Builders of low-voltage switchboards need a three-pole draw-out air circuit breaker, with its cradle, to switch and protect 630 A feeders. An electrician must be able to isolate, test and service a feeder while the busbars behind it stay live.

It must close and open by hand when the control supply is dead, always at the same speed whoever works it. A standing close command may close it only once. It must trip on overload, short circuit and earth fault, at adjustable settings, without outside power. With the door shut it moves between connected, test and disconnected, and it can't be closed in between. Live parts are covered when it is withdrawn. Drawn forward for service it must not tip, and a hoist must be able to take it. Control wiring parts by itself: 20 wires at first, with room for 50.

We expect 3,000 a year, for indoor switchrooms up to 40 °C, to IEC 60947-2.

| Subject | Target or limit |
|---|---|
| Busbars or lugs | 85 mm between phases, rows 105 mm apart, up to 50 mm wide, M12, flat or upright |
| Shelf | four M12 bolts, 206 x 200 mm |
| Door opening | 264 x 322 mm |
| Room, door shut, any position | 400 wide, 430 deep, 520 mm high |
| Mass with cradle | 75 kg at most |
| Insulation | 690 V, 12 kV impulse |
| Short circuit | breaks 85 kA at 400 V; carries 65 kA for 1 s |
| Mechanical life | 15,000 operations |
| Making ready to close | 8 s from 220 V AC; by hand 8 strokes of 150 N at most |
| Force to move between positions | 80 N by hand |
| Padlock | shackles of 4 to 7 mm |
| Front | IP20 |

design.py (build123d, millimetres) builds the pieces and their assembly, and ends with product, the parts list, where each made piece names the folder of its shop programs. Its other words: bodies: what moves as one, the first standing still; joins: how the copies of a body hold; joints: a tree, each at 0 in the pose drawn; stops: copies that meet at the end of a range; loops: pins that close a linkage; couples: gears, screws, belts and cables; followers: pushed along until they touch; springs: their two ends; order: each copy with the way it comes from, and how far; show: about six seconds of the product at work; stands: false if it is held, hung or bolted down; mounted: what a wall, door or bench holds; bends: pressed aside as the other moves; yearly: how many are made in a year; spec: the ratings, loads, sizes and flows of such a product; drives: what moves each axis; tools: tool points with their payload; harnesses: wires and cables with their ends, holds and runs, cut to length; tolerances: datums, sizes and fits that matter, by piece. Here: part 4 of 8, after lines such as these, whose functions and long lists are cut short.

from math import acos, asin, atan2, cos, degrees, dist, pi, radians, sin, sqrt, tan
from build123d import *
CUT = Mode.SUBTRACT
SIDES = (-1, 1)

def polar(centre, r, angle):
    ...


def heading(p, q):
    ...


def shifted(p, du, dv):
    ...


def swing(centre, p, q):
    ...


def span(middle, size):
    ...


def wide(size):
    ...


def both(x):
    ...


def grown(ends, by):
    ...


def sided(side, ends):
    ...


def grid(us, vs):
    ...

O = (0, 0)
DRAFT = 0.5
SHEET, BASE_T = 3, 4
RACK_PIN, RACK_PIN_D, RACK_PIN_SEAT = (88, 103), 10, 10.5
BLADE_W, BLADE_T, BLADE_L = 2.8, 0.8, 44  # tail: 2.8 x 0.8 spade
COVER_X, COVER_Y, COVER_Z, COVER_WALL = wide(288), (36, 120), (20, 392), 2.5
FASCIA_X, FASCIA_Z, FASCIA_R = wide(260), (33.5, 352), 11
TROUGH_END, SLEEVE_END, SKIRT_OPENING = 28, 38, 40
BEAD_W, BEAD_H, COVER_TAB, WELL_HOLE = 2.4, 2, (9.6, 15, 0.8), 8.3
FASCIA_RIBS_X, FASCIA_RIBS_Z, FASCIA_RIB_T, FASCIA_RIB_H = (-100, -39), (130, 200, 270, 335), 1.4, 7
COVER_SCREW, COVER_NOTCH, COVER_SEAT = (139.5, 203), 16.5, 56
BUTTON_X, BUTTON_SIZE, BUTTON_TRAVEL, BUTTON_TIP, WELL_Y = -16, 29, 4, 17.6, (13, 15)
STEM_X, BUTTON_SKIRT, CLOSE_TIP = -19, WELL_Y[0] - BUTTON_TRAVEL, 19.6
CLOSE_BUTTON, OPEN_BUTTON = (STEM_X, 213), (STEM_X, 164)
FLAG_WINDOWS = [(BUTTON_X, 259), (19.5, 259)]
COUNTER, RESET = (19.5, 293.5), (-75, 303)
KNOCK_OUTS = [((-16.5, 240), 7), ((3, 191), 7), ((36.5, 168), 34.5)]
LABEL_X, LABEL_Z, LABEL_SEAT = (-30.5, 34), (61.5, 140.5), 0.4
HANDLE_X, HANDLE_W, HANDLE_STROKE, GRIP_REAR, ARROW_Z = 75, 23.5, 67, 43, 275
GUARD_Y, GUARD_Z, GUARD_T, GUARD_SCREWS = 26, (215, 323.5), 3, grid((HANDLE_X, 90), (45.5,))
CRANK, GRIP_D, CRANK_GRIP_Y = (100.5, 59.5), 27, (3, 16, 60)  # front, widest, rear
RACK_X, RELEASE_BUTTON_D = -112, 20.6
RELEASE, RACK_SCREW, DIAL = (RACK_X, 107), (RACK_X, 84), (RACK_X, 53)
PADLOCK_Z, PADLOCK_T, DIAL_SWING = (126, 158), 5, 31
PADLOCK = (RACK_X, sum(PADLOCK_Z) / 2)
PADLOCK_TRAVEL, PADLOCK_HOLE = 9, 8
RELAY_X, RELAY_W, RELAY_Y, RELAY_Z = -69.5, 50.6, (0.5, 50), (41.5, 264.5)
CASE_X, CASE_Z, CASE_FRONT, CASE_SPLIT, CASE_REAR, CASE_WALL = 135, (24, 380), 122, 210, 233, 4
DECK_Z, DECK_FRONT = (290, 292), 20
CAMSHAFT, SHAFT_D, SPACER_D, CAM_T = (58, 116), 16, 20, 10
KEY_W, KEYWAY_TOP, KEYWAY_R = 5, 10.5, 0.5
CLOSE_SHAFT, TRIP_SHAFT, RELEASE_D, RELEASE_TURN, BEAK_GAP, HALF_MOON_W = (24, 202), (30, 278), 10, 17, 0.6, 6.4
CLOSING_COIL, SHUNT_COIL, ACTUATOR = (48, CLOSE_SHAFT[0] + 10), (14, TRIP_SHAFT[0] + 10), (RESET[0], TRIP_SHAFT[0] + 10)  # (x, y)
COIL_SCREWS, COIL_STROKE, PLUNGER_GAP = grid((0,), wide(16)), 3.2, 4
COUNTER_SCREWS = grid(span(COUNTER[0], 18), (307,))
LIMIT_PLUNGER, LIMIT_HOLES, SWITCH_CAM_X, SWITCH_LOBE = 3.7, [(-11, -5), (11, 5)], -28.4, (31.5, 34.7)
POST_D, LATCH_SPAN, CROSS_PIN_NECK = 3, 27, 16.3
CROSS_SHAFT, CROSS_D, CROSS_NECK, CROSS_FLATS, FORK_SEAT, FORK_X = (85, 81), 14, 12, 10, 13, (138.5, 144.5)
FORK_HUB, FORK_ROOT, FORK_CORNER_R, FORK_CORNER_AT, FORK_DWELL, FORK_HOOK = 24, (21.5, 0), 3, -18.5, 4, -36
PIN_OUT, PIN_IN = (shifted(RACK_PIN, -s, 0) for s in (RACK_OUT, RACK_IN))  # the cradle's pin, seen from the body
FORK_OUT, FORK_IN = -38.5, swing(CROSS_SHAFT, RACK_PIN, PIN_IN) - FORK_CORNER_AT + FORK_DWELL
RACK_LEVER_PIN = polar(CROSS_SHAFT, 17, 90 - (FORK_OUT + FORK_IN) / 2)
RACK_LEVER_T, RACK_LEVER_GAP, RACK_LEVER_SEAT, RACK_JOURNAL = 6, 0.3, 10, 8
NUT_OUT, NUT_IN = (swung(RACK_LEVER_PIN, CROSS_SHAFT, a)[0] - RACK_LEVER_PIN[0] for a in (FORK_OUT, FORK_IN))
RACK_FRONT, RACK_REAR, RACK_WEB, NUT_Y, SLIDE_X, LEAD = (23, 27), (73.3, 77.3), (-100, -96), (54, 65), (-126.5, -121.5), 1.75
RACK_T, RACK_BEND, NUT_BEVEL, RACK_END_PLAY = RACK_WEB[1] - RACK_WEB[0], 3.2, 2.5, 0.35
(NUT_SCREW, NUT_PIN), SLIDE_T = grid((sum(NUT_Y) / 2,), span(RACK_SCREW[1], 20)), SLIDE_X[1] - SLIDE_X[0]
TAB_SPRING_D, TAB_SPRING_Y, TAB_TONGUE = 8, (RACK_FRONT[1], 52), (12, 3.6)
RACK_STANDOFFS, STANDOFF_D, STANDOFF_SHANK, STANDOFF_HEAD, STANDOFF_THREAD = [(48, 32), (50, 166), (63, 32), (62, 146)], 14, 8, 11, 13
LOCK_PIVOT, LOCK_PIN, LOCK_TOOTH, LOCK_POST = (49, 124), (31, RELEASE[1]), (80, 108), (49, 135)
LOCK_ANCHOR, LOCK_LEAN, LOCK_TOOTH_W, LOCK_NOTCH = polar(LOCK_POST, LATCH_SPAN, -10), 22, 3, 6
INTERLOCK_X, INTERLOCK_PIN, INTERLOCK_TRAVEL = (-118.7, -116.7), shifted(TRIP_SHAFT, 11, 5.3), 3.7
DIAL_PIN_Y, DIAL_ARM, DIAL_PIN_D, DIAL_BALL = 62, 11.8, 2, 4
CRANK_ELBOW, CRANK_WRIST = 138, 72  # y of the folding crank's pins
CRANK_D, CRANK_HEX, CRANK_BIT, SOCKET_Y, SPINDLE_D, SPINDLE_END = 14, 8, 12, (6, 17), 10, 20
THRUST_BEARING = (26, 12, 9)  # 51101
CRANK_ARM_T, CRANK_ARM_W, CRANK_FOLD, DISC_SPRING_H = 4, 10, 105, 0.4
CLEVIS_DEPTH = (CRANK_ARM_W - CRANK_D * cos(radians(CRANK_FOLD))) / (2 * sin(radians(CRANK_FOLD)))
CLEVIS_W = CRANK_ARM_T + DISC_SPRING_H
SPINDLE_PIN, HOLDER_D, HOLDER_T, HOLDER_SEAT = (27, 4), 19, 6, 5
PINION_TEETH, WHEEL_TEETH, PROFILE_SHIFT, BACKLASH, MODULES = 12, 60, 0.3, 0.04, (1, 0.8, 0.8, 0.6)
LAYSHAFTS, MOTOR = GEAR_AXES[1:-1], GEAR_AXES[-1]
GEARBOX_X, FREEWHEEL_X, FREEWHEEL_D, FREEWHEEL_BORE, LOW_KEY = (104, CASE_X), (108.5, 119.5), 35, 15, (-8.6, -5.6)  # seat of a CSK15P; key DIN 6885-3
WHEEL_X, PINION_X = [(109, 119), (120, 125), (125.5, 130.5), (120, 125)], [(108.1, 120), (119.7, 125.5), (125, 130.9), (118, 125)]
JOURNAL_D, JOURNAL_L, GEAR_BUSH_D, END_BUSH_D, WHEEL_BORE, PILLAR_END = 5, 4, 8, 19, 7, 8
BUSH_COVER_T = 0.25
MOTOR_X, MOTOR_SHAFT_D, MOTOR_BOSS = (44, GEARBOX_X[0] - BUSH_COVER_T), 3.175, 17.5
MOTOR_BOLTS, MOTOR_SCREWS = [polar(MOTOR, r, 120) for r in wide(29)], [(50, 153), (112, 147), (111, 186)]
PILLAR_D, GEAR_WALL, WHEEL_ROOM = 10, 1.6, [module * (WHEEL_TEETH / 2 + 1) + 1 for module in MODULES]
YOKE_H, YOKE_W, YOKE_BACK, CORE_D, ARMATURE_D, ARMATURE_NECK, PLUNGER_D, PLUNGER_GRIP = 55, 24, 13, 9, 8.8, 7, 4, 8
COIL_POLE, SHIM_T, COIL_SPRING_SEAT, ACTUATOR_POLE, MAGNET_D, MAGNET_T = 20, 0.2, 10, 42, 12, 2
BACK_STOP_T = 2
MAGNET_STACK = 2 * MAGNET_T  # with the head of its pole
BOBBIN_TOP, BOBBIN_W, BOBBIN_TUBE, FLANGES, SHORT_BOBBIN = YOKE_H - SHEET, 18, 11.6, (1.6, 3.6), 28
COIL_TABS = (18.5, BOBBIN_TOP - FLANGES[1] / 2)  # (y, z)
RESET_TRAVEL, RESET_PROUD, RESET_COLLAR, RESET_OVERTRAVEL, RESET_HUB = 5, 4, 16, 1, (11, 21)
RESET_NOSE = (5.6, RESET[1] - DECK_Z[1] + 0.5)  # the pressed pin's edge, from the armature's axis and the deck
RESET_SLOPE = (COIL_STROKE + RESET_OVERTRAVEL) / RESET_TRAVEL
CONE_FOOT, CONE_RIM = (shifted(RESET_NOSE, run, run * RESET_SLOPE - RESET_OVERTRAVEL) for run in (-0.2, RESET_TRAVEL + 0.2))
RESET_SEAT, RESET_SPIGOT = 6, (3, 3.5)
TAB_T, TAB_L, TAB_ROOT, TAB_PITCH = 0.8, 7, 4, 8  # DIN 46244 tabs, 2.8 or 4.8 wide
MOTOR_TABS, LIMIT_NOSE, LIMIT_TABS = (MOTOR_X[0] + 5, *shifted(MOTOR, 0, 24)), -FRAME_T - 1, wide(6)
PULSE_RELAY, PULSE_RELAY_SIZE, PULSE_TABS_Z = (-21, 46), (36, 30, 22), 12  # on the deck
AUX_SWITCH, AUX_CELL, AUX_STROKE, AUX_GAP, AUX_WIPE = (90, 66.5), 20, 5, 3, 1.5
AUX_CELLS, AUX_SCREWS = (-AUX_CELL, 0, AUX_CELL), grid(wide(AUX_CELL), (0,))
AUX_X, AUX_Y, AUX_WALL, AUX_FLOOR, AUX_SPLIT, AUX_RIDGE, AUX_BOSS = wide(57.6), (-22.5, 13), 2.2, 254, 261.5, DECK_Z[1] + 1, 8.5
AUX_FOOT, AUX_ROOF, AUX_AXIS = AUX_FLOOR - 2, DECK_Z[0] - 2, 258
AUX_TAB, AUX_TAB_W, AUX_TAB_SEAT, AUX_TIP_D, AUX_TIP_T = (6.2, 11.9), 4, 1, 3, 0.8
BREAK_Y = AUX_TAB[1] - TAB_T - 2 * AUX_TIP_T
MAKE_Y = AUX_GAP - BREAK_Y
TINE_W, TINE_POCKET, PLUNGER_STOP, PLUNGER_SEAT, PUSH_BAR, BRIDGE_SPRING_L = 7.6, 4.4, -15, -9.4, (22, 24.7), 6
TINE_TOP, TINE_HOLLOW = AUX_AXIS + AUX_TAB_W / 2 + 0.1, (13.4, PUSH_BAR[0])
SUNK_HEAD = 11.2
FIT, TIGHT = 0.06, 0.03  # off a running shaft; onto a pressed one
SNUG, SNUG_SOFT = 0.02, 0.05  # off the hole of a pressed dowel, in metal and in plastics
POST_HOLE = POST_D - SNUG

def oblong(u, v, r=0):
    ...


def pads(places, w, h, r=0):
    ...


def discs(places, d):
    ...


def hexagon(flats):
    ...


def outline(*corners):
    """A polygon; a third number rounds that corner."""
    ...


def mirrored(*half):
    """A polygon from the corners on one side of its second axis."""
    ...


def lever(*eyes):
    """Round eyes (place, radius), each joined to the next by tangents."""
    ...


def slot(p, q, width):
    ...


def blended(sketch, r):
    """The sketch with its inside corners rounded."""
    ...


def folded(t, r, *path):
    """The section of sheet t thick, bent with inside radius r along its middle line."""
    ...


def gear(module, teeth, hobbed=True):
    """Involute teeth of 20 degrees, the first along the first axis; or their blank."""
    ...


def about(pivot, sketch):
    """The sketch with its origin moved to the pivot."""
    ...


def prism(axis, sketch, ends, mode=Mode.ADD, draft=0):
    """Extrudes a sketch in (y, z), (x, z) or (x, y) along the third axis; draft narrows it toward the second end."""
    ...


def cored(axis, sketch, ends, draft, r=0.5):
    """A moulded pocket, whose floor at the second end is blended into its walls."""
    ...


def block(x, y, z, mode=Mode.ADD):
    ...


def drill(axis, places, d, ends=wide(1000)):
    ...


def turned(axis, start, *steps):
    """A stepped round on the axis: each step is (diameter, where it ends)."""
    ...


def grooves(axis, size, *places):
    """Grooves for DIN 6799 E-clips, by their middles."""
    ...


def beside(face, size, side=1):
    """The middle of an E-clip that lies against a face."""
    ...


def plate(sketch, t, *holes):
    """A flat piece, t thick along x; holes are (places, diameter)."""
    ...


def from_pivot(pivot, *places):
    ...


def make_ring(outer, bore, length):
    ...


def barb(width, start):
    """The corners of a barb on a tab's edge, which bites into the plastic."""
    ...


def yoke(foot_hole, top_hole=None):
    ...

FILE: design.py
def make_actuator_yoke():
    return yoke(PLUNGER_D + 0.1)


def bobbin(foot, heel=0):
    (rear, z), half = COIL_TABS, BOBBIN_W / 2
    with BuildPart() as p:
        turned("z", foot + 1, (BOBBIN_TUBE, BOBBIN_TOP - 1))
        for flange, back, left in (((foot, foot + FLANGES[0]), half, -half), (span(z, FLANGES[1]), rear, -half - heel)):
            for end in (-half, back):
                prism("y", oblong((left, half), flange), (0, end), draft=DRAFT)
        for end in (foot, BOBBIN_TOP):
            prism("z", discs([O], CORE_D + 0.2), ((foot + BOBBIN_TOP) / 2, end), CUT, -DRAFT)
        prism("y", pads(grid(wide(TAB_PITCH), (z,)), 4.8 - SNUG, TAB_T - SNUG), (rear - TAB_ROOT, rear), CUT)
    return p.part


def make_coil_bobbin():
    return bobbin(SHEET)


def make_actuator_bobbin():
    """The heel of its top flange lies against the yoke, so that it can't turn."""
    return bobbin(SHORT_BOBBIN + MAGNET_STACK, YOKE_BACK - (SHEET + BOBBIN_W) / 2)


def winding(foot):
    """Its two ends lead out under the top flange, and are wrapped round the tabs."""
    (rear, z), top = COIL_TABS, BOBBIN_TOP - FLANGES[1]
    with BuildPart() as p:
        turned("z", foot + FLANGES[0], (BOBBIN_W - 0.2, top))
        drill("z", [O], BOBBIN_TUBE)
        for x in wide(TAB_PITCH):
            prism("x", folded(0.6, 0.2, (7, top - 0.5), (rear + 0.4, top - 0.5), (rear + 0.4, z - TAB_T / 2)), span(x, 0.6))
            prism("y", pads([(x, z)], 5.6, TAB_T + 0.8, 0.4) - pads([(x, z)], 4.8, TAB_T), (rear, rear + 0.8))
    return p.part


def make_coil():
    """4400 turns of 0.14, 230 ohms: 210 W at 220 V."""
    return winding(SHEET)


def make_trip_actuator():
    """1020 turns of 0.17, 36 ohms: at 24 V it cuts the magnet's pull on the armature from 45 N to 7, and the spring's 30 N win."""
    return winding(SHORT_BOBBIN + MAGNET_STACK)


def make_coil_tab():
    """DIN 46244, 4.8 x 0.8."""
    with BuildPart() as p:
        prism("z", mirrored((2.4, -TAB_ROOT, 0.3), *barb(4.8, -3.3), *barb(4.8, -1.9), (2.4, TAB_L + 1, 1)), wide(TAB_T))
        drill("z", [(0, TAB_L - 2.3)], 1.4)
    return p.part


def make_coil_pole():
    with BuildPart() as p:
        turned("z", 0, (CORE_D + TIGHT, COIL_POLE - SHIM_T))
        drill("z", [O], PLUNGER_D + 0.1)
        drill("z", [O], 6, (COIL_SPRING_SEAT, COIL_POLE))
    return p.part


def make_coil_shim():
    """It keeps the armature from sticking to the pole."""
    return make_ring(CORE_D, 6, SHIM_T)


def plunger_seat(foot):
    drill("z", [O], PLUNGER_D - SNUG, (foot, foot + PLUNGER_GRIP + 1))


def make_coil_armature(drilled=True):
    with BuildPart() as p:
        turned("z", COIL_POLE + COIL_STROKE, (ARMATURE_D, BOBBIN_TOP - BACK_STOP_T), (ARMATURE_NECK - FIT, YOKE_H + 2))
        if drilled:
            plunger_seat(COIL_POLE + COIL_STROKE)
    return p.part


def make_back_stop():
    """Brass: it keeps the armature's shoulder off the yoke, which would otherwise hold it back harder than the pole draws it."""
    return make_ring(ARMATURE_D, ARMATURE_NECK, BACK_STOP_T)


def make_actuator_pole():
    """It gathers the magnet's flux into the armature."""
    with BuildPart() as p:
        turned("z", ACTUATOR_POLE, (CORE_D, BOBBIN_TOP - MAGNET_STACK), (MAGNET_D, BOBBIN_TOP - MAGNET_T))
    return p.part


def make_actuator_armature(drilled=True):
    """The spring bears on its head through the reset cone."""
    foot = SHEET + COIL_STROKE
    with BuildPart() as p:
        turned("z", foot, (2 * CONE_FOOT[0] - 0.4, CONE_FOOT[1]), (ARMATURE_D, ACTUATOR_POLE))
        if drilled:
            plunger_seat(foot)
    return p.part


def make_reset_cone():
    """The reset pin lifts it, and the spring with it, 1 further than the armature can go. Rid of the spring, the armature follows the magnet right onto the pole."""
    bore, (hub, top) = CORE_D / 2, RESET_HUB
    with BuildPart() as p:
        revolve(Plane.XZ * outline((bore, CONE_FOOT[1]), CONE_FOOT, CONE_RIM, (CONE_RIM[0], RESET_COLLAR), (hub / 2, RESET_COLLAR), (hub / 2, top), (bore, top)), Axis.Z)
    return p.part


def make_plunger(shaft, stop):
    """A stainless rod from the armature, which lands on that stop, down to a release shaft's cross pin."""
    with BuildPart() as p:
        turned("z", shaft[1] + PLUNGER_GAP - DECK_Z[1], (PLUNGER_D, stop + COIL_STROKE + PLUNGER_GRIP))
    return p.part


# ---------------------------------------------------------------- Auxiliary switch
AUX_TAB_X = [x + dx for x, dx in grid(AUX_CELLS, both(AUX_TAB[0]))]


def switch_rim():
    return oblong(grown(AUX_X, AUX_WALL), grown(AUX_Y, AUX_WALL), 2.5)

def make_switch_housing():
    """A pocket for each tab; the walls between them keep the plunger in the tray."""
    pockets = [oblong([x + dx for dx in sided(side, (1.2, AUX_CELL / 2 - 1.2))], y, 0.6) for x, side in grid(AUX_CELLS, SIDES) for y in ((AUX_Y[0], -1.2), (1.2, AUX_Y[1]))]
    with BuildPart() as p:
        prism("z", switch_rim(), (AUX_SPLIT, DECK_Z[0]), draft=DRAFT)
        prism("z", pads(grid((0,), both(AUX_TAB[1])), 59, 4.5, 1), (DECK_Z[0], AUX_RIDGE), draft=1)
        prism("z", Sketch() + pockets - discs(AUX_SCREWS, AUX_BOSS), (AUX_SPLIT, AUX_ROOF), CUT, DRAFT)
        prism("z", pads(grid(AUX_TAB_X, both(AUX_TAB[1])), BLADE_W + 0.2, TAB_T + 0.2), (AUX_ROOF, AUX_RIDGE), CUT, DRAFT)
        prism("z", discs(AUX_SCREWS, 4.8), (AUX_SPLIT, DECK_Z[0]), CUT, DRAFT)
        drill("z", from_pivot(AUX_SWITCH, *GUARD_SCREWS), 4.5, (DECK_Z[0] - 0.6, DECK_Z[0]))
    return p.part


def make_switch_tray():
    """The ends of its two barriers stop the plunger."""
    barriers = discs(AUX_SCREWS, AUX_BOSS) + [oblong(span(x, 2.2), (PLUNGER_STOP, AUX_Y[1])) for x, _ in AUX_SCREWS]
    with BuildPart() as p:
        prism("z", switch_rim(), (AUX_FOOT, AUX_SPLIT), draft=DRAFT)
        prism("z", oblong(AUX_X, AUX_Y, 0.6) - barriers + pads(grid(AUX_CELLS, AUX_Y[1:]), TINE_W + 0.2, 8), (AUX_FLOOR, AUX_SPLIT), CUT, -DRAFT)
        prism("z", pads(grid(AUX_TAB_X, both(AUX_TAB[1])), AUX_TAB_W + 0.1, TAB_T + 0.1), (AUX_FLOOR - AUX_TAB_SEAT, AUX_FLOOR), CUT, -5)
        prism("z", discs(AUX_SCREWS, 4.3), (AUX_FOOT, AUX_SPLIT), CUT, -DRAFT)
    return p.part


def ladder():
    gaps = [oblong(span(x, AUX_CELL - TINE_W), (PLUNGER_STOP, PUSH_BAR[0]), 0.6) for x, _ in AUX_SCREWS]
    return oblong(wide(2 * AUX_CELL + TINE_W), (PLUNGER_STOP - 2.5, PUSH_BAR[1]), 0.6) - gaps


def make_auxiliary_plunger():
    """A ladder of three tines. Each bridge rides in a cross slot on its own spring, so the plunger runs on after the tips have met."""
    make, rear, reach = MAKE_Y - TAB_T / 2, BREAK_Y + TAB_T / 2 + AUX_WIPE, TAB_T + AUX_STROKE - AUX_GAP
    pockets = ((AUX_Y[0], PLUNGER_SEAT), (make, make + TAB_T + BRIDGE_SPRING_L), (BREAK_Y - TAB_T / 2 - BRIDGE_SPRING_L, rear), TINE_HOLLOW)
    with BuildPart() as p:
        prism("z", ladder(), (AUX_FLOOR, TINE_TOP), draft=DRAFT)
        prism("z", oblong(wide(2 * AUX_CELL + TINE_W), PUSH_BAR, 0.6), (AUX_FLOOR, AUX_FOOT - 1), draft=DRAFT)
        for x in AUX_CELLS:
            slots = [oblong(span(x, TINE_W + 2), y) for y in ((make, make + reach), (rear - reach, rear))]
            prism("z", Sketch() + slots + [oblong(span(x, TINE_POCKET), y) for y in pockets], (AUX_AXIS - AUX_TAB_W / 2, TINE_TOP), CUT, -DRAFT)
    return p.part


def make_plunger_cover():
    """Welded on by ultrasound, with a tongue in each tine; it closes the bridges' slots and the springs' pockets."""
    with BuildPart() as p:
        prism("z", ladder(), (TINE_TOP, AUX_SPLIT - 0.2), draft=1)
        for x in AUX_CELLS:
            prism("z", oblong(span(x, TINE_POCKET + 0.1), TINE_HOLLOW), (TINE_TOP, TINE_TOP - 1), draft=DRAFT)
    return p.part


def make_switch_tab():
    """A fixed contact, held between the tray's floor and the housing's roof; its top is a tab to DIN 46244, 2.8 x 0.8."""
    half = [(AUX_TAB_W / 2, AUX_FLOOR - AUX_TAB_SEAT, 0.4), (AUX_TAB_W / 2, AUX_ROOF), (BLADE_W / 2, AUX_ROOF), (BLADE_W / 2, AUX_RIDGE + TAB_L, 0.8)]
    with BuildPart() as p:
        prism("y", Pos(0, -AUX_AXIS) * mirrored(*half), wide(TAB_T))
    return p.part


def make_switch_bridge():
    """Its ears straddle the plunger's tine."""
    with BuildPart() as p:
        prism("y", pads([O], 2 * AUX_TAB[0], AUX_TAB_W) + pads(grid(both(AUX_TAB[0]), (0,)), 4.4, 6, 0.6), wide(TAB_T))
    return p.part


def make_switch_tip():
    with BuildPart() as p:
        turned("y", TAB_T / 2, (AUX_TIP_D, TAB_T / 2 + AUX_TIP_T))
        chamfer(p.edges().sort_by(Axis.Y)[-1], 0.2)
    return p.part


# ---------------------------------------------------------------- Motor operator
def gear_room(wall):
    """The outline round the layshafts' wheels and the pillars."""
    pillars = [(at, PILLAR_D / 2 + 0.5) for at in MOTOR_SCREWS]
    eyes = [(CAMSHAFT, 14), (LAYSHAFTS[0], WHEEL_ROOM[1]), pillars[2], (MOTOR_BOLTS[1], 5), (LAYSHAFTS[2], WHEEL_ROOM[3]), pillars[0]]
    ways = [heading(p, q) - degrees(acos((r - t) / dist(p, q))) for (p, r), (q, t) in zip(eyes, eyes[1:] + eyes[:1])]
    arcs = [[polar(at, r + wall, first + (last - first) % 360 * share) for share in (0, 0.5, 1)] for (at, r), first, last in zip(eyes, ways[-1:] + ways, ways)]
    with BuildSketch() as s:
        with BuildLine():
            for before, arc in zip(arcs[-1:] + arcs, arcs):
                Line(before[-1], arc[0])
                ThreePointArc(*arc)
        make_face()
    return s.sketch


def wheel_room(wall):
    return discs([CAMSHAFT], 2 * (WHEEL_ROOM[0] + wall))


GEAR_HOLES = [(LAYSHAFTS, GEAR_BUSH_D - SNUG), (MOTOR_SCREWS, PILLAR_END)]


def make_motor_plate():
    return plate(blended(gear_room(GEAR_WALL) + wheel_room(GEAR_WALL), 2), SHEET, *GEAR_HOLES, ([CAMSHAFT], SPACER_D + 1), ([MOTOR], MOTOR_BOSS), (MOTOR_BOLTS, 4.5))


def make_bush_cover():
    """Self-adhesive; it closes the layshafts' bushes against dust and fingers."""
    shape = gear_room(0) + wheel_room(0)
    return plate(blended(shape, 2), BUSH_COVER_T, ([CAMSHAFT], SPACER_D + 1), ([MOTOR], MOTOR_BOSS + 0.5), (MOTOR_BOLTS, 4.5))


def make_gear_plate():
    return plate(gear_room(GEAR_WALL), SHEET, *GEAR_HOLES, ([CAMSHAFT], END_BUSH_D - SNUG))


def make_gear_case():
    """Trapped between the two plates, it keeps the grease in and fingers out."""
    (inner, outer), pod = grown(GEARBOX_X, -SHEET), WHEEL_X[0][1] + 1
    with BuildPart() as p:
        for wall, mode in ((GEAR_WALL, Mode.ADD), (0, CUT)):
            prism("x", gear_room(wall), (inner, outer), mode, 1)
            prism("x", wheel_room(wall), (inner, pod + wall), mode, 1)
    return p.part


def make_gear_pillar():
    inner, outer = grown(GEARBOX_X, -SHEET)
    with BuildPart() as p:
        turned("x", GEARBOX_X[0], (PILLAR_END + TIGHT, inner), (PILLAR_D, outer), (PILLAR_END + TIGHT, CASE_X))
        drill("x", [O], 5, (CASE_X - 12, CASE_X))
    return p.part


def wheel(stage, bore, hobbed):
    low, high = WHEEL_X[stage]
    return plate(gear(MODULES[stage], WHEEL_TEETH, hobbed), high - low, ([O], bore))


def make_charging_wheel(hobbed=True, bore=FREEWHEEL_D - SNUG):
    return wheel(0, bore, hobbed)


def make_middle_wheel(hobbed=True):
    return wheel(1, WHEEL_BORE, hobbed)


def make_first_wheel(hobbed=True):
    return wheel(3, WHEEL_BORE, hobbed)


def pinion_shaft(stage, hobbed):
    """The next stage's wheel is pressed on against the teeth."""
    with BuildPart() as p:
        prism("x", discs([O], JOURNAL_D - FIT), grown(GEARBOX_X, -0.3))
        prism("x", discs([O], WHEEL_BORE - 0.4), grown(GEARBOX_X, -JOURNAL_L - 0.1))
        prism("x", discs([O], WHEEL_BORE + TIGHT), WHEEL_X[stage + 1])
        prism("x", gear(MODULES[stage], PINION_TEETH, hobbed), PINION_X[stage])
    return p.part


def make_third_pinion(hobbed=True):
    return pinion_shaft(0, hobbed)


def make_second_pinion(hobbed=True):
    return pinion_shaft(1, hobbed)


def make_first_pinion(hobbed=True):
    return pinion_shaft(2, hobbed)


def make_motor_pinion(hobbed=True, drilled=True):
    with BuildPart() as p:
        prism("x", gear(MODULES[3], PINION_TEETH, hobbed), PINION_X[3])
        if drilled:
            drill("x", [O], MOTOR_SHAFT_D - SNUG)
    return p.part


# ---------------------------------------------------------------- Bought units
def make_motor_case():
    (rear, face), x, top = MOTOR_X, MOTOR_TABS[0], MOTOR_TABS[2] - MOTOR[1]
    with BuildPart() as p:
        turned("x", rear, (42.3, face))
        fillet(p.edges().filter_by(GeomType.CIRCLE), 1.5)
        turned("x", rear - 3.5, (MOTOR_BOSS - FIT, face + 4.5))
        prism("z", pads([(x, 0)], 7, 16, 1), (top - 6, top))
        prism("z", pads(grid((x,), wide(TAB_PITCH)), TAB_T, 4.8), (top, top + TAB_L))
        drill("x", from_pivot(MOTOR, *MOTOR_BOLTS), 4, (face - 6, face))
        drill("x", [O], MOTOR_SHAFT_D + FIT)
    return p.part


def make_motor_output():
    with BuildPart() as p:
        turned("x", MOTOR_X[0] - 3, (MOTOR_SHAFT_D, PINION_X[3][1]))
    return p.part


def make_freewheel():
    """Its sprags lock when the motor drives, and let the handle turn the camshaft ahead of the gears."""
    with BuildPart() as p:
        prism("x", discs([O], FREEWHEEL_D) - discs([O], FREEWHEEL_BORE) - oblong(wide(KEY_W), (LOW_KEY[0] - 0.1, 0)), FREEWHEEL_X)
        for x in FREEWHEEL_X:
            prism("x", discs([O], 30) - discs([O], 21), span(x, 1), CUT)
    return p.part


def make_limit_switch():
    with BuildPart() as p:
        prism("x", pads([O], 28, 16, 2), (0, 10))
        prism("x", pads([O], 12.4, 12.4, 1), (LIMIT_NOSE, 0))
        prism("x", pads(grid(wide(TAB_PITCH), LIMIT_TABS), 2.8, TAB_T), (LIMIT_NOSE - TAB_L, LIMIT_NOSE))
        drill("x", LIMIT_HOLES, 3.2)
        block(span(5, 4.2), span(LIMIT_PLUNGER, 5.2), (1, 8), CUT)
    return p.part


def make_limit_plunger():
    with BuildPart() as p:
        prism("x", oblong(span(LIMIT_PLUNGER, 5), (3.5, 10)) + discs([(LIMIT_PLUNGER, 10)], 5), span(5, 4))
    return p.part


def make_pulse_relay():
    w, d, h = PULSE_RELAY_SIZE
    with BuildPart() as p:
        prism("z", pads([O], w, d, 2), (0, h))
        prism("y", pads(grid([(k - 1.5) * TAB_PITCH for k in range(4)], (PULSE_TABS_Z,)), 4.8, TAB_T), (d / 2, d / 2 + TAB_L))
        drill("z", [O], 4.5)
    return p.part


def make_counter():
    with BuildPart() as p:
        prism("y", pads([O], 29, 18, 1.5), (3.5, DECK_FRONT))
        block(wide(27), (DECK_FRONT - 2, DECK_FRONT), (0, 18))
        prism("y", pads(grid([4.2 * k for k in range(-2, 3)], (0,)), 3.4, 6), (3.5, 4.2), CUT)
        drill("y", from_pivot(COUNTER, *COUNTER_SCREWS), 3.4)
        block(wide(5.2), span(15.5, 7.2), (-9, 2), CUT)
    return p.part


def make_counter_plunger():
    return plate(oblong(span(15.5, 7), (-17, -3)), 5)


# ---------------------------------------------------------------- Racking drive
def make_racking_bracket(drilled=True):
    front, rear, web = (sum(ends) / 2 for ends in (RACK_FRONT, RACK_REAR, RACK_WEB))
    edge = SLIDE_X[1] + 0.2
    with BuildPart() as p:
        prism("z", folded(RACK_T, RACK_BEND, (edge, front), (web, front), (web, rear), (edge, rear)), (25, 174))
        prism("x", oblong((RACK_REAR[0] - RACK_BEND, RACK_REAR[1]), (96, 174)) + outline((RACK_FRONT[0], 25), (41, 25), (41, 39, 5), (RACK_FRONT[0], 39)), (edge, RACK_WEB[1]), CUT)
        drill("y", [RACK_SCREW], 12.1, RACK_FRONT)
        drill("y", [RACK_SCREW], 8, RACK_REAR)
        drill("y", [DIAL, RELEASE], 6.2)
        block(span(RACK_X, PADLOCK_T + 0.3), RACK_FRONT, grown(PADLOCK_Z, 0.15), CUT)
        if drilled:
            with Locations(*[Plane((RACK_WEB[1], *at), z_dir=(1, 0, 0)) for at in RACK_STANDOFFS]):
                CounterSinkHole(STANDOFF_SHANK / 2, STANDOFF_HEAD / 2, counter_sink_angle=90)
    return p.part


def make_racking_standoff(riveted=True):
    """A pair above the racking screw and a pair below lead its thrust from the bracket into the cheek. Each is riveted flush, as the relay stands beside the bracket."""
    length = CASE_X + RACK_WEB[0]
    with BuildPart() as p:
        turned("z", -RACK_T - (0 if riveted else 0.6), (STANDOFF_SHANK + TIGHT, 0), (STANDOFF_D, length))
        if riveted:
            prism("z", discs([O], STANDOFF_HEAD), (-RACK_T, (STANDOFF_HEAD - STANDOFF_SHANK) / 2 - RACK_T), draft=45)
        drill("z", [O], 6, (length - STANDOFF_THREAD, length))
    return p.part


COLLAR_Y, COLLAR_HOLE = (RACK_FRONT[1] + RACK_END_PLAY, NUT_Y[0] + NUT_IN), 2.5 - SNUG


def make_racking_screw():
    """As the stabs enter it draws the nut with 2.4 to 3.3 kN. Its head bears on a ball thrust bearing, so that takes 2.3 to 4.2 N m: 35 to 63 N at the crank."""
    with BuildPart() as p:
        turned("y", SOCKET_Y[0], (19, RACK_FRONT[0] - THRUST_BEARING[2]), (12, RACK_REAR[0] - 0.2), (8 - FIT, RACK_REAR[1]))
        prism("y", hexagon(CRANK_HEX + 0.1), SOCKET_Y, CUT)
        drill("z", [(0, sum(COLLAR_Y) / 2)], COLLAR_HOLE)
    return p.part


def make_racking_collar():
    with BuildPart() as p:
        turned("y", COLLAR_Y[0], (18, COLLAR_Y[1]))
        drill("y", [O], 12.1)
        drill("z", [(0, sum(COLLAR_Y) / 2)], COLLAR_HOLE)
    return p.part


def make_racking_nut():
    left = SLIDE_X[1] - RACK_X
    with BuildPart() as p:
        block((left, RACK_WEB[0] - RACK_X - 0.2), NUT_Y, wide(28))
        chamfer(p.edges().filter_by(Axis.Z).group_by(Axis.X)[-1], NUT_BEVEL)
        drill("y", [O], 12)
        for at, d, depth in ((NUT_SCREW, 5, 10), (NUT_PIN, 5 - SNUG, 30)):
            drill("x", [shifted(at, 0, -RACK_SCREW[1])], d, (left, left + depth))
    return p.part


def lock_flanks(foot, width, high):
    """The corners of the lock's tooth or of a notch. They lean along the tooth's arc, so that cranking can't lift it."""
    top = shifted(foot, high * tan(radians(LOCK_LEAN)), high)
    return [(*shifted(at, side * width / 2, 0), *r) for at, side, *r in ((top, -1), (foot, -1, 0.5), (foot, 1, 0.5), (top, 1))]


def make_racking_slide(drilled=True):
    """Its jaw swings the cross shaft and its track turns the dial. Between its three notches the position lock rides on its top edge, lifted by 11 degrees."""
    y, lift = RACK_LEVER_PIN[0], DIAL_ARM * sin(radians(DIAL_SWING))
    jaw, top, front = CROSS_SHAFT[1] + CROSS_NECK / 2 + 0.3, LOCK_TOOTH[1] + LOCK_NOTCH, NUT_Y[0] - 3
    track = [(DIAL_PIN_Y - NUT_OUT, DIAL[1] - lift), (DIAL_PIN_Y, DIAL[1]), (DIAL_PIN_Y - NUT_IN, DIAL[1] + lift)]
    shape = outline((47, 40, 3), (64, 40, 3), (91, 53, 3), (91, 66, 3), (68, 66, 3), (68, jaw, 2), (y + 19, jaw, 3), (y + 19, top, 1),
                    (66, top, 1), (63, 99, 2), (front, 99, 3), (front, 62, 3), (47, 54, 3))
    shape -= slot((y, CROSS_SHAFT[1]), (y, CROSS_SHAFT[1] + dist(CROSS_SHAFT, RACK_LEVER_PIN) + 0.3), RACK_JOURNAL + 0.2) + lever(*[(at, 2.05) for at in track])
    shape -= [outline(*lock_flanks(shifted(LOCK_TOOTH, -s, 0), LOCK_TOOTH_W + 0.6, LOCK_NOTCH + 1)) for s in (NUT_OUT, 0, NUT_IN)]
    with BuildPart() as p:
        prism("x", shape, wide(SLIDE_T))
        if drilled:
            drill("x", [NUT_PIN], 5.1)
            with Locations(Plane((-SLIDE_T / 2, *NUT_SCREW), z_dir=(-1, 0, 0))):
                CounterSinkHole(2.65, SUNK_HEAD / 2, counter_sink_angle=90)
    return p.part


def make_cross_shaft():
    with BuildPart() as p:
        turned("x", -FORK_X[1], (FORK_SEAT + TIGHT, -FORK_X[0]), (CROSS_D - FIT, FORK_X[0]), (FORK_SEAT + TIGHT, FORK_X[1]))
        prism("x", discs([O], CROSS_D) - discs([O], CROSS_NECK), (SLIDE_X[0] - 0.3, SLIDE_X[1] + 12), CUT)  # the slide's jaw passes here
        for side in SIDES:
            prism("x", pads(grid((0,), both((CROSS_FLATS + TIGHT) / 2 + 2)), CROSS_D, 4), sided(side, FORK_X), CUT)
    return p.part


def make_racking_lever():
    pin = from_pivot(CROSS_SHAFT, RACK_LEVER_PIN)
    return plate(lever((O, 12), (pin[0], 9.5)), RACK_LEVER_T, ([O], CROSS_D), (pin, RACK_LEVER_SEAT))


def make_racking_lever_pin():
    """Its head lies between lever and cheek, so it can't work out either way."""
    with BuildPart() as p:
        turned("z", -RACK_LEVER_T - 1.5, (RACK_LEVER_SEAT + 3, -RACK_LEVER_T), (RACK_LEVER_SEAT + TIGHT, 0), (RACK_JOURNAL, RACK_LEVER_GAP + SLIDE_T - 0.2))
    return p.part


def fork_seat():
    return discs([O], FORK_SEAT) & pads([O], CROSS_D + 1, CROSS_FLATS)


def make_racking_fork(broached=True):
    """At DISCONNECTED the cradle's pin passes over the short rear prong, and lies deep enough for its flank to pick it up. At CONNECTED it stands on that
    prong's end, which is round about the shaft: a short circuit's push goes straight into the cheek and can't turn the fork. The hooked front prong draws the body out."""
    r, reach = RACK_PIN_D / 2, dist(CROSS_SHAFT, PIN_IN) - RACK_PIN_D / 2
    corner, back = (polar(O, reach - FORK_CORNER_R, FORK_CORNER_AT - turn) for turn in (0, FORK_DWELL + 3))
    knee = polar(O, dist(CROSS_SHAFT, PIN_OUT), swing(CROSS_SHAFT, RACK_PIN, PIN_OUT) - FORK_OUT)
    flank = heading(FORK_ROOT, corner) + degrees(asin((r + 0.15 + FORK_CORNER_R) / dist(FORK_ROOT, corner)))
    spine = heading(O, back) - degrees(acos((FORK_HUB / 2 - FORK_CORNER_R) / dist(O, back)))
    throat, lip, heel, hub = polar(FORK_ROOT, r + 0.15, flank - 90), polar(corner, FORK_CORNER_R, flank + 90), polar(back, FORK_CORNER_R, spine), polar(O, FORK_HUB / 2, spine)
    dwell, way = [polar(O, reach, heading(O, at)) for at in (back, corner)], heading(FORK_ROOT, knee) + 90
    hook = [polar(knee, r, FORK_HOOK + 90), polar(polar(knee, r, FORK_HOOK + 90), 13, FORK_HOOK), (44, 9), (27, 17), (0, FORK_HUB / 2)]
    with BuildSketch() as s:
        with BuildLine():
            Line(hub, heel)
            RadiusArc(heel, dwell[0], -FORK_CORNER_R)
            RadiusArc(*dwell, -reach)
            RadiusArc(dwell[1], lip, -FORK_CORNER_R)
            Line(lip, throat)
            ThreePointArc(throat, polar(FORK_ROOT, r + 0.15, 180), polar(FORK_ROOT, r + 0.15, way))
            Line(polar(FORK_ROOT, r + 0.15, way), polar(knee, r, way))
            RadiusArc(polar(knee, r, way), hook[0], r)
            Polyline(*hook)
            ThreePointArc(hook[-1], (-FORK_HUB / 2, 0), hub)
        make_face()
        for at, blend in zip(hook[1:], (1, 4, 10)):
            fillet(s.vertices().sort_by_distance((*at, 0))[0], blend)
    return plate(s.sketch - (fork_seat() if broached else discs([O], CROSS_FLATS - 0.5)), FORK_X[1] - FORK_X[0])


def make_position_lock():
    knuckle = shifted(LOCK_TOOTH, 4, 12)
    shape = lever((LOCK_PIN, 3.8), ((34, 118), 4), (LOCK_PIVOT, 7.5), (knuckle, 4.5)) + lever((LOCK_PIVOT, 6), (LOCK_POST, 4))
    shape += outline(*lock_flanks(LOCK_TOOTH, LOCK_TOOTH_W, LOCK_NOTCH + 4))
    return plate(about(LOCK_PIVOT, blended(shape, 0.8)), 8, ([O], 8), (from_pivot(LOCK_PIVOT, LOCK_PIN), 4 - SNUG), (from_pivot(LOCK_PIVOT, LOCK_POST), POST_HOLE))


def make_interlock_slide():
    """The lifted position lock draws it down onto the trip shaft, which lets go at 10 degrees. While the lock's tooth rides on the racking slide the shaft
    stands at 15.6: the breaker opens before it is racked, and can't close between positions."""
    (y, z), guide = LOCK_PIN, RACK_STANDOFFS[1]
    shape = outline((y - 1.5, z - 5, 1), (42.5, z - 5, 2), (42.5, guide[1]), (33, guide[1]), (33, z + 8, 2), (y + 7, z + 2, 2), (y + 7, z - 2, 1), (y - 1.5, z - 2))
    shape += oblong((33, 42.5), (guide[1], TRIP_SHAFT[1] + 3)) + slot(shifted(TRIP_SHAFT, 7, 0), INTERLOCK_PIN, 8)
    for at, d in ((guide, STANDOFF_D), (TRIP_SHAFT, 10)):
        shape = shape + slot(at, shifted(at, 0, INTERLOCK_TRAVEL), d + 8) - slot(at, shifted(at, 0, INTERLOCK_TRAVEL), d + 0.2)
    return plate(shape, INTERLOCK_X[1] - INTERLOCK_X[0], ([INTERLOCK_PIN], POST_HOLE))


RELEASE_CLIP_Y, DIAL_CLIP_Y, RESET_CLIP_Y = beside(RACK_FRONT[1] - 0.05, 5), beside(RACK_REAR[1], 5), beside(DECK_FRONT + 1.95, 4)


def hollow_stem(root, *steps):
    """A button's stem, drafted inside the skirt and cored from its tip."""
    prism("y", discs([O], 8.3), (root, BUTTON_SKIRT), draft=1)
    turned("y", BUTTON_SKIRT, *steps)
    prism("y", discs([O], 2.8), (steps[-1][1], root), CUT, DRAFT)


def make_release_button():
    with BuildPart() as p:
        prism("y", discs([O], RELEASE_BUTTON_D), (BUTTON_SKIRT, -0.5), draft=DRAFT)
        fillet(p.edges().sort_by(Axis.Y)[0], 1)
        prism("y", discs([O], 17), (BUTTON_SKIRT, 2), CUT, 1)
        hollow_stem(2, (8, RACK_FRONT[0] - BUTTON_TRAVEL), (6, LOCK_PIN[0] - 2))
        grooves("y", 5, RELEASE_CLIP_Y)
    return p.part


def make_position_dial(drilled=True):
    with BuildPart() as p:
        turned("y", 0.5, (16, 3.5), (8, RACK_FRONT[0] - 0.1), (6, RACK_REAR[1] + 2.5))
        prism("y", outline((-1.3, 0.5), (1.3, 0.5), (0, 6.5)), (0.5, 1), CUT)  # pointer
        grooves("y", 5, DIAL_CLIP_Y)
        for w, ends in ((3.4, (3.8, RACK_FRONT[0] - 1.5)), (2.2, (RACK_FRONT[0] + 1, DIAL_PIN_Y - 1.8)), (2.2, (DIAL_PIN_Y + 1.8, RACK_REAR[1] - 1))):
            for side in SIDES:
                prism("z", oblong(wide(w), ends, 0.5), (4 * side, 0.8 * side), CUT, 1)
        if drilled:
            drill("x", [(DIAL_PIN_Y, 0)], DIAL_PIN_D)
    return p.part


def make_dial_pin():
    """Its shank is knurled for the dial."""
    with BuildPart() as p:
        turned("x", 0, (DIAL_PIN_D + TIGHT, DIAL_ARM + 3))
        Sphere(DIAL_BALL / 2)
    return p.part


def make_padlock_tab():
    """Pulled out, it just bares the hole for the padlock, and its toe lies under the position lock's pin.
    Drawn back onto a shackle as thin as 3, it still stops the lock with its tooth half way down the notch. Its return spring sits on the tongue in its window."""
    (low, high), middle = PADLOCK_Z, PADLOCK[1]
    leg, rear, toe = LOCK_PIN[0] + 2 + PADLOCK_TRAVEL, RACK_STANDOFFS[-1][0] - STANDOFF_D / 2, shifted(LOCK_PIN, PADLOCK_TRAVEL - 1.8, -2.2)
    shape = outline((-4, low, 2), (leg, low, 1), (leg, toe[1], 0.5), toe, (toe[0], 100, 1), (leg + 9, 100, 3), (leg + 9, low), (rear, low + 6), (rear, high, 2), (-4, high, 2.5))
    (front, seat), (reach, tongue_h) = TAB_SPRING_Y, TAB_TONGUE
    window = oblong((front - reach - 1, seat), span(middle, TAB_SPRING_D + 1), 0.4) - oblong(span(seat, 2 * reach), span(middle, tongue_h), 1.2)
    return plate(shape - window, PADLOCK_T, ([(LABEL_SEAT + PADLOCK_HOLE / 2 + 0.4, middle)], PADLOCK_HOLE))


def make_crank_grip(drilled=True):
    """It turns on its spindle; a pin across the spindle's groove keeps it on."""
    with BuildPart() as p:
        prism("y", discs([O], GRIP_D), (CRANK_GRIP_Y[1], CRANK_GRIP_Y[0]), draft=1)
        prism("y", discs([O], GRIP_D), CRANK_GRIP_Y[1:], draft=DRAFT)
        fillet(p.edges().sort_by(Axis.Y)[0], 1.5)
        prism("y", discs([O], GRIP_D - 4.5), (CRANK_GRIP_Y[2], 6), CUT, DRAFT)
        prism("y", discs([O], 15), (6, CRANK_GRIP_Y[2]), draft=DRAFT)
        prism("y", discs([O], SPINDLE_D - 0.2), (CRANK_GRIP_Y[2], 6), CUT, DRAFT)
        if drilled:
            drill("y", [O], SPINDLE_D, (SPINDLE_END - 1, CRANK_GRIP_Y[2]))
            drill("x", [SPINDLE_PIN], POST_HOLE)
        prism("y", pads(grid(both(11.5), (0,)), 1.2, 2.5), (CRANK_GRIP_Y[0], 4.5), CUT)
    return p.part


def clevis(y, way):
    """The slotted, pinned end of a crank rod."""
    block(wide(CLEVIS_W), sided(1, (y - CLEVIS_DEPTH * way, y + 5 * way)), wide(CRANK_D + 2), CUT)
    drill("x", [(y, 0)], 4 - SNUG)


def make_crank_spindle(milled=True):
    with BuildPart() as p:
        turned("y", SPINDLE_END, (SPINDLE_D - 0.2, CRANK_GRIP_Y[2]), (CRANK_D, CRANK_WRIST + 5))
        prism("y", discs([O], CRANK_D) - discs([O], 2 * SPINDLE_PIN[1] - POST_D - 0.2), span(SPINDLE_PIN[0], POST_D + 0.4), CUT)
        if milled:
            clevis(CRANK_WRIST, 1)
    return p.part


def make_crank_arm():
    """A disc spring beside each eye keeps the crank as it is folded."""
    ends = [(CRANK_WRIST, 0), (CRANK_ELBOW, 0)]
    return plate(slot(*ends, CRANK_ARM_W), CRANK_ARM_T, (ends, 4.1))


def make_crank_holder():
    """A rubber ring in the case that grips the stowed crank."""
    with BuildPart() as p:
        turned("z", 0, (HOLDER_D, HOLDER_T))
        for end in (0, HOLDER_T):
            prism("z", discs([O], CRANK_D - 0.4), (HOLDER_T / 2, end), CUT, -10)
    return p.part


def make_crank_rod():
    with BuildPart() as p:
        turned("y", CRANK_ELBOW - 5, (CRANK_D, CASE_SPLIT - CRANK_BIT))
        prism("y", hexagon(CRANK_HEX), (CASE_SPLIT - CRANK_BIT, CASE_SPLIT))
        clevis(CRANK_ELBOW, -1)
    return p.part


# ---------------------------------------------------------------- Cover and buttons
def handle_pocket(wall):
    """The handle's slot, which ends below in the pocket of the stowed crank."""
    left, right = grown(span(HANDLE_X, HANDLE_W + 1.5), wall)
    low, high = grown(span(CRANK[1], 35), wall)
    end = CRANK[0] + 17.5 + wall
    return outline((left, 324 + wall, 5 + wall), (left, low, 6 + wall), (end, low, 17.4 + wall), (end, high, 17.4 + wall), (right, high, 7 - wall), (right, 324 + wall, 5 + wall))


def trough(floor, mouth, ends):
    """A drafted pocket along y, whose floor is drawn from the side."""
    with BuildPart() as p:
        prism("y", mouth, ends, draft=DRAFT)
        prism("x", floor, COVER_X, Mode.INTERSECT)
    return p.part


def make_front_cover(drilled=True):
    wall, (shoulder, rear) = COVER_WALL, COVER_Y
    slot_x = span(HANDLE_X, HANDLE_W + 1.5)
    notch_z = span(COVER_SCREW[1], COVER_NOTCH)
    buttons = [(BUTTON_X, z) for _, z in (CLOSE_BUTTON, OPEN_BUTTON)]
    with BuildPart() as p:
        prism("y", oblong(grown(COVER_X, 1.4), grown(COVER_Z, 1.4), 3.4), (rear, shoulder), draft=1)
        fillet(p.edges().group_by(Axis.Y)[0], 1.5)
        prism("y", oblong(grown(FASCIA_X, 0.8), grown(FASCIA_Z, 0.8), FASCIA_R + 0.8), (shoulder, 0), draft=1)
        fillet(p.edges().group_by(Axis.Y)[0], 2)
        cored("y", oblong(grown(COVER_X, 1.4 - wall), grown(COVER_Z, 1.4 - wall), 3), (rear, shoulder + wall), 1, wall / 2)
        cored("y", oblong(grown(FASCIA_X, 0.8 - wall), grown(FASCIA_Z, 0.8 - wall), FASCIA_R + 0.8 - wall), (shoulder + wall, wall), 1, wall / 2)
        # Ribs behind the fascia
        (left, right), high = grown(FASCIA_X, -1), grown(FASCIA_Z, -1)
        ribs = [oblong(span(x, FASCIA_RIB_T), high) for x in FASCIA_RIBS_X] + [oblong((slot_x[1] + 1, right), span(z, FASCIA_RIB_T)) for z in FASCIA_RIBS_Z[:-1]]
        ribs += [oblong((left, end), span(z, FASCIA_RIB_T)) for end, z in zip((*FASCIA_RIBS_X, right), FASCIA_RIBS_Z[1:])]
        for rib in ribs:
            prism("y", rib, (wall, wall + FASCIA_RIB_H), draft=DRAFT)
        # Trough of the handle with its bead, ramp under its hub, pocket and sleeve of the crank
        prism("y", handle_pocket(0.4 + BEAD_W), (0, -BEAD_H), draft=3)
        prism("y", handle_pocket(2.7), (wall, 16), draft=DRAFT)
        prism("y", oblong(grown(slot_x, 2.2), (70, 326), 7), (wall, TROUGH_END), draft=DRAFT)
        prism("y", discs([CRANK], GRIP_D + 5.5), (wall, SLEEVE_END), draft=DRAFT)
        prism("y", handle_pocket(0.4), (-BEAD_H, 14), CUT, DRAFT)
        fillet(p.faces().sort_by(Axis.Y)[0].edges(), 1)
        add(trough(outline((10, 72.5), (14, 72.5), (25, 91.5), (30, 91.7), (30, 330), (10, 330)),
                   oblong(grown(slot_x, 0.2), (60, 324), 5), (10, 30)), mode=CUT)
        add(trough(outline((16, 69), (16, 72), (26, 89.5), (30, 89.7), (30, 69)), oblong((slot_x[0], slot_x[1] - 2), (60, 100)), (30, 10)), mode=CUT)
        prism("y", discs([CRANK], GRIP_D + 0.7), (14, SLEEVE_END), CUT, DRAFT)
        # Wells of the two buttons
        prism("y", pads(buttons, BUTTON_SIZE + 4.6, BUTTON_SIZE + 4.6, 3), (wall, WELL_Y[1]), draft=DRAFT)
        prism("y", pads(buttons, BUTTON_SIZE + 0.6, BUTTON_SIZE + 0.6, 1.8), (0, WELL_Y[0]), CUT, DRAFT)
        drill("y", [CLOSE_BUTTON, OPEN_BUTTON] if drilled else [CLOSE_BUTTON], WELL_HOLE)
        # Windows
        face = (0, wall)
        prism("y", oblong(span(RELAY_X, RELAY_W + 1), grown(RELAY_Z, 0.5), 0.6), face, CUT)
        prism("y", pads(FLAG_WINDOWS, 29.5, 12.5, 3) + pads([COUNTER], 23.5, 10.5, 3), face, CUT)
        prism("y", oblong(span(RACK_X, PADLOCK_T + 0.6), grown(PADLOCK_Z, 0.3)), face, CUT)
        for at, d in ((RESET, 7), (RELEASE, 21.2), (RACK_SCREW, 16), (DIAL, 16.6)):
            drill("y", [at], d, face)
        prism("y", discs([RESET], 11), (0, 1.2), CUT, 60)  # a dish for the fingertip
        # Knock-outs for the button guard and the key lock, each on four bridges
        for at, d in KNOCK_OUTS:
            prism("y", discs([at], d) - discs([at], d - 2.2) - pads([at], d + 1, 1.4) - pads([at], 1.4, d + 1), face, CUT)
        # Seats of the labels, and the ticks of the position dial
        prism("y", oblong(LABEL_X, LABEL_Z, 1.5) + oblong(span(RACK_X, 25), (41.5, 150.5), 1.5), (0, LABEL_SEAT), CUT)
        prism("y", oblong(LABEL_X, (41, 55.5), 1), (0, 0.8), CUT)
        for angle in (90 - DIAL_SWING, 90, 90 + DIAL_SWING):
            prism("y", slot(polar(DIAL, 9.8, angle), polar(DIAL, 11.8, angle), 0.8), (0, 0.8), CUT)
        # Screw recesses, and the skirt's openings for racking forks, feet and control contacts
        for side in SIDES:
            prism("y", oblong(sided(side, (130.7, COVER_X[1] - 1)), grown(notch_z, 2.3)), (shoulder + 1, COVER_SEAT), draft=DRAFT)
            prism("y", oblong(sided(side, (133, 150)), notch_z), (shoulder, COVER_SEAT - wall), CUT, DRAFT)
            prism("y", oblong(sided(side, (133, 150)), grown(notch_z, 0.5)), (rear, COVER_SEAT), CUT, DRAFT)
            prism("y", oblong(sided(side, (129.3, 150)), (10, 135.7)), (rear, SKIRT_OPENING), CUT, DRAFT)
        drill("y", grid(both(COVER_SCREW[0]), COVER_SCREW[1:]), 4.5)
        prism("y", oblong(wide(279.4), (385, 400)), (rear, SKIRT_OPENING), CUT, DRAFT)
    return p.part


def make_cover_washer():
    """It fills the screw's recess and spreads the load on the plastic."""
    w, h, t = COVER_TAB
    with BuildPart() as p:
        prism("z", pads([O], w, h, 1), (0, t))
        drill("z", [O], 4.3)
    return p.part


def make_rating_label():
    with BuildPart() as p:
        prism("y", oblong(grown(LABEL_X, -0.5), grown(LABEL_Z, -0.5), 1), (LABEL_SEAT - 0.25, LABEL_SEAT))
    return p.part


def gusset(x, y, z):
    with BuildPart() as p:
        prism("z", oblong(span(x, 1.8), (y, y + 22)), (z, GUARD_Z[1]), draft=DRAFT)
        prism("x", outline((y, z), (y + 22, z), (y + 21, z + 1), (y, GUARD_Z[1] - 1)), span(x, 2), Mode.INTERSECT)
    return p.part

def make_handle_guard():
    """Closes the cover's slot behind the handle and the finger gap above it."""
    across_slot, rear, top, heel = span(HANDLE_X, HANDLE_W + 0.5), GUARD_Y + GUARD_T, DECK_Z[1] + GUARD_T, GUARD_SCREWS[0][1] + 5
    with BuildPart() as p:
        for end in GUARD_Z:
            prism("z", oblong(across_slot, (GUARD_Y, rear)), (DECK_Z[1], end), draft=DRAFT)
        fillet(p.edges().filter_by(Axis.Y).group_by(Axis.Z)[-1], 4.5)
        prism("z", oblong(grown(across_slot, -1), (rear - 1, heel)) + slot(*GUARD_SCREWS, 10), (DECK_Z[1], top))
        for x in span(HANDLE_X, 14):
            add(gusset(x, rear - 1, top))
            prism("z", oblong(span(x, 2.4), (rear - 1.5, rear + 6.9)), (DECK_Z[1], GUARD_Z[0] + 10), draft=DRAFT)
        drill("z", GUARD_SCREWS, 3.4)
    return p.part


BUTTON_CLIP_Y = beside(WELL_Y[1] - 0.05, 6)


def make_push_button(tip=BUTTON_TIP):
    middle = [(BUTTON_X - STEM_X, 0)]
    with BuildPart() as p:
        prism("y", pads(middle, BUTTON_SIZE, BUTTON_SIZE, 1.5), (BUTTON_SKIRT, 1.5), draft=DRAFT)
        cored("y", pads(middle, BUTTON_SIZE - 4, BUTTON_SIZE - 4, 1.5), (BUTTON_SKIRT, 3.5), DRAFT, 1)
        prism("y", pads([shifted(middle[0], 0, 6)], 23, 8, 1), (1.5, 1.9), CUT)
        hollow_stem(3.5, (8, tip))
        grooves("y", 6, BUTTON_CLIP_Y)
    return p.part


def make_close_button():
    """Its longer stem is bevelled to pass under the pawl pin."""
    with BuildPart() as p:
        add(make_push_button(CLOSE_TIP))
        prism("x", outline((CLOSE_TIP + 0.5, -1), (CLOSE_TIP + 0.5, 5), (BUTTON_TIP - 0.5, 5)), wide(10), CUT)
    return p.part


def make_reset_button(drilled=True):
    d, depth = RESET_SPIGOT
    with BuildPart() as p:
        turned("y", -RESET_PROUD, (6.6, 4), (9, RESET_SEAT))
        fillet(p.edges().sort_by(Axis.Y)[0], 1.5)
        if drilled:
            drill("y", [O], d, (RESET_SEAT - depth, RESET_SEAT))
    return p.part


def make_reset_pin():
    """Its spigot is knurled for the button."""
    d, depth = RESET_SPIGOT
    end, taper = ACTUATOR[1] - RESET_NOSE[0] - RESET_TRAVEL, 2 / RESET_SLOPE
    with BuildPart() as p:
        turned("y", RESET_SEAT - depth + 0.5, (d + TIGHT, RESET_SEAT), (5, end - taper))
        revolve(outline((0, end - taper), (2.5, end - taper), (0.5, end), (0, end)), Axis.Y)
        grooves("y", 4, RESET_CLIP_Y)
    return p.part


# ---------------------------------------------------------------- Trip relay
def relay_rim(wall):
    return oblong(grown(wide(RELAY_W), 0.4 - wall), grown(RELAY_Z, 0.4 - wall), 1.2)
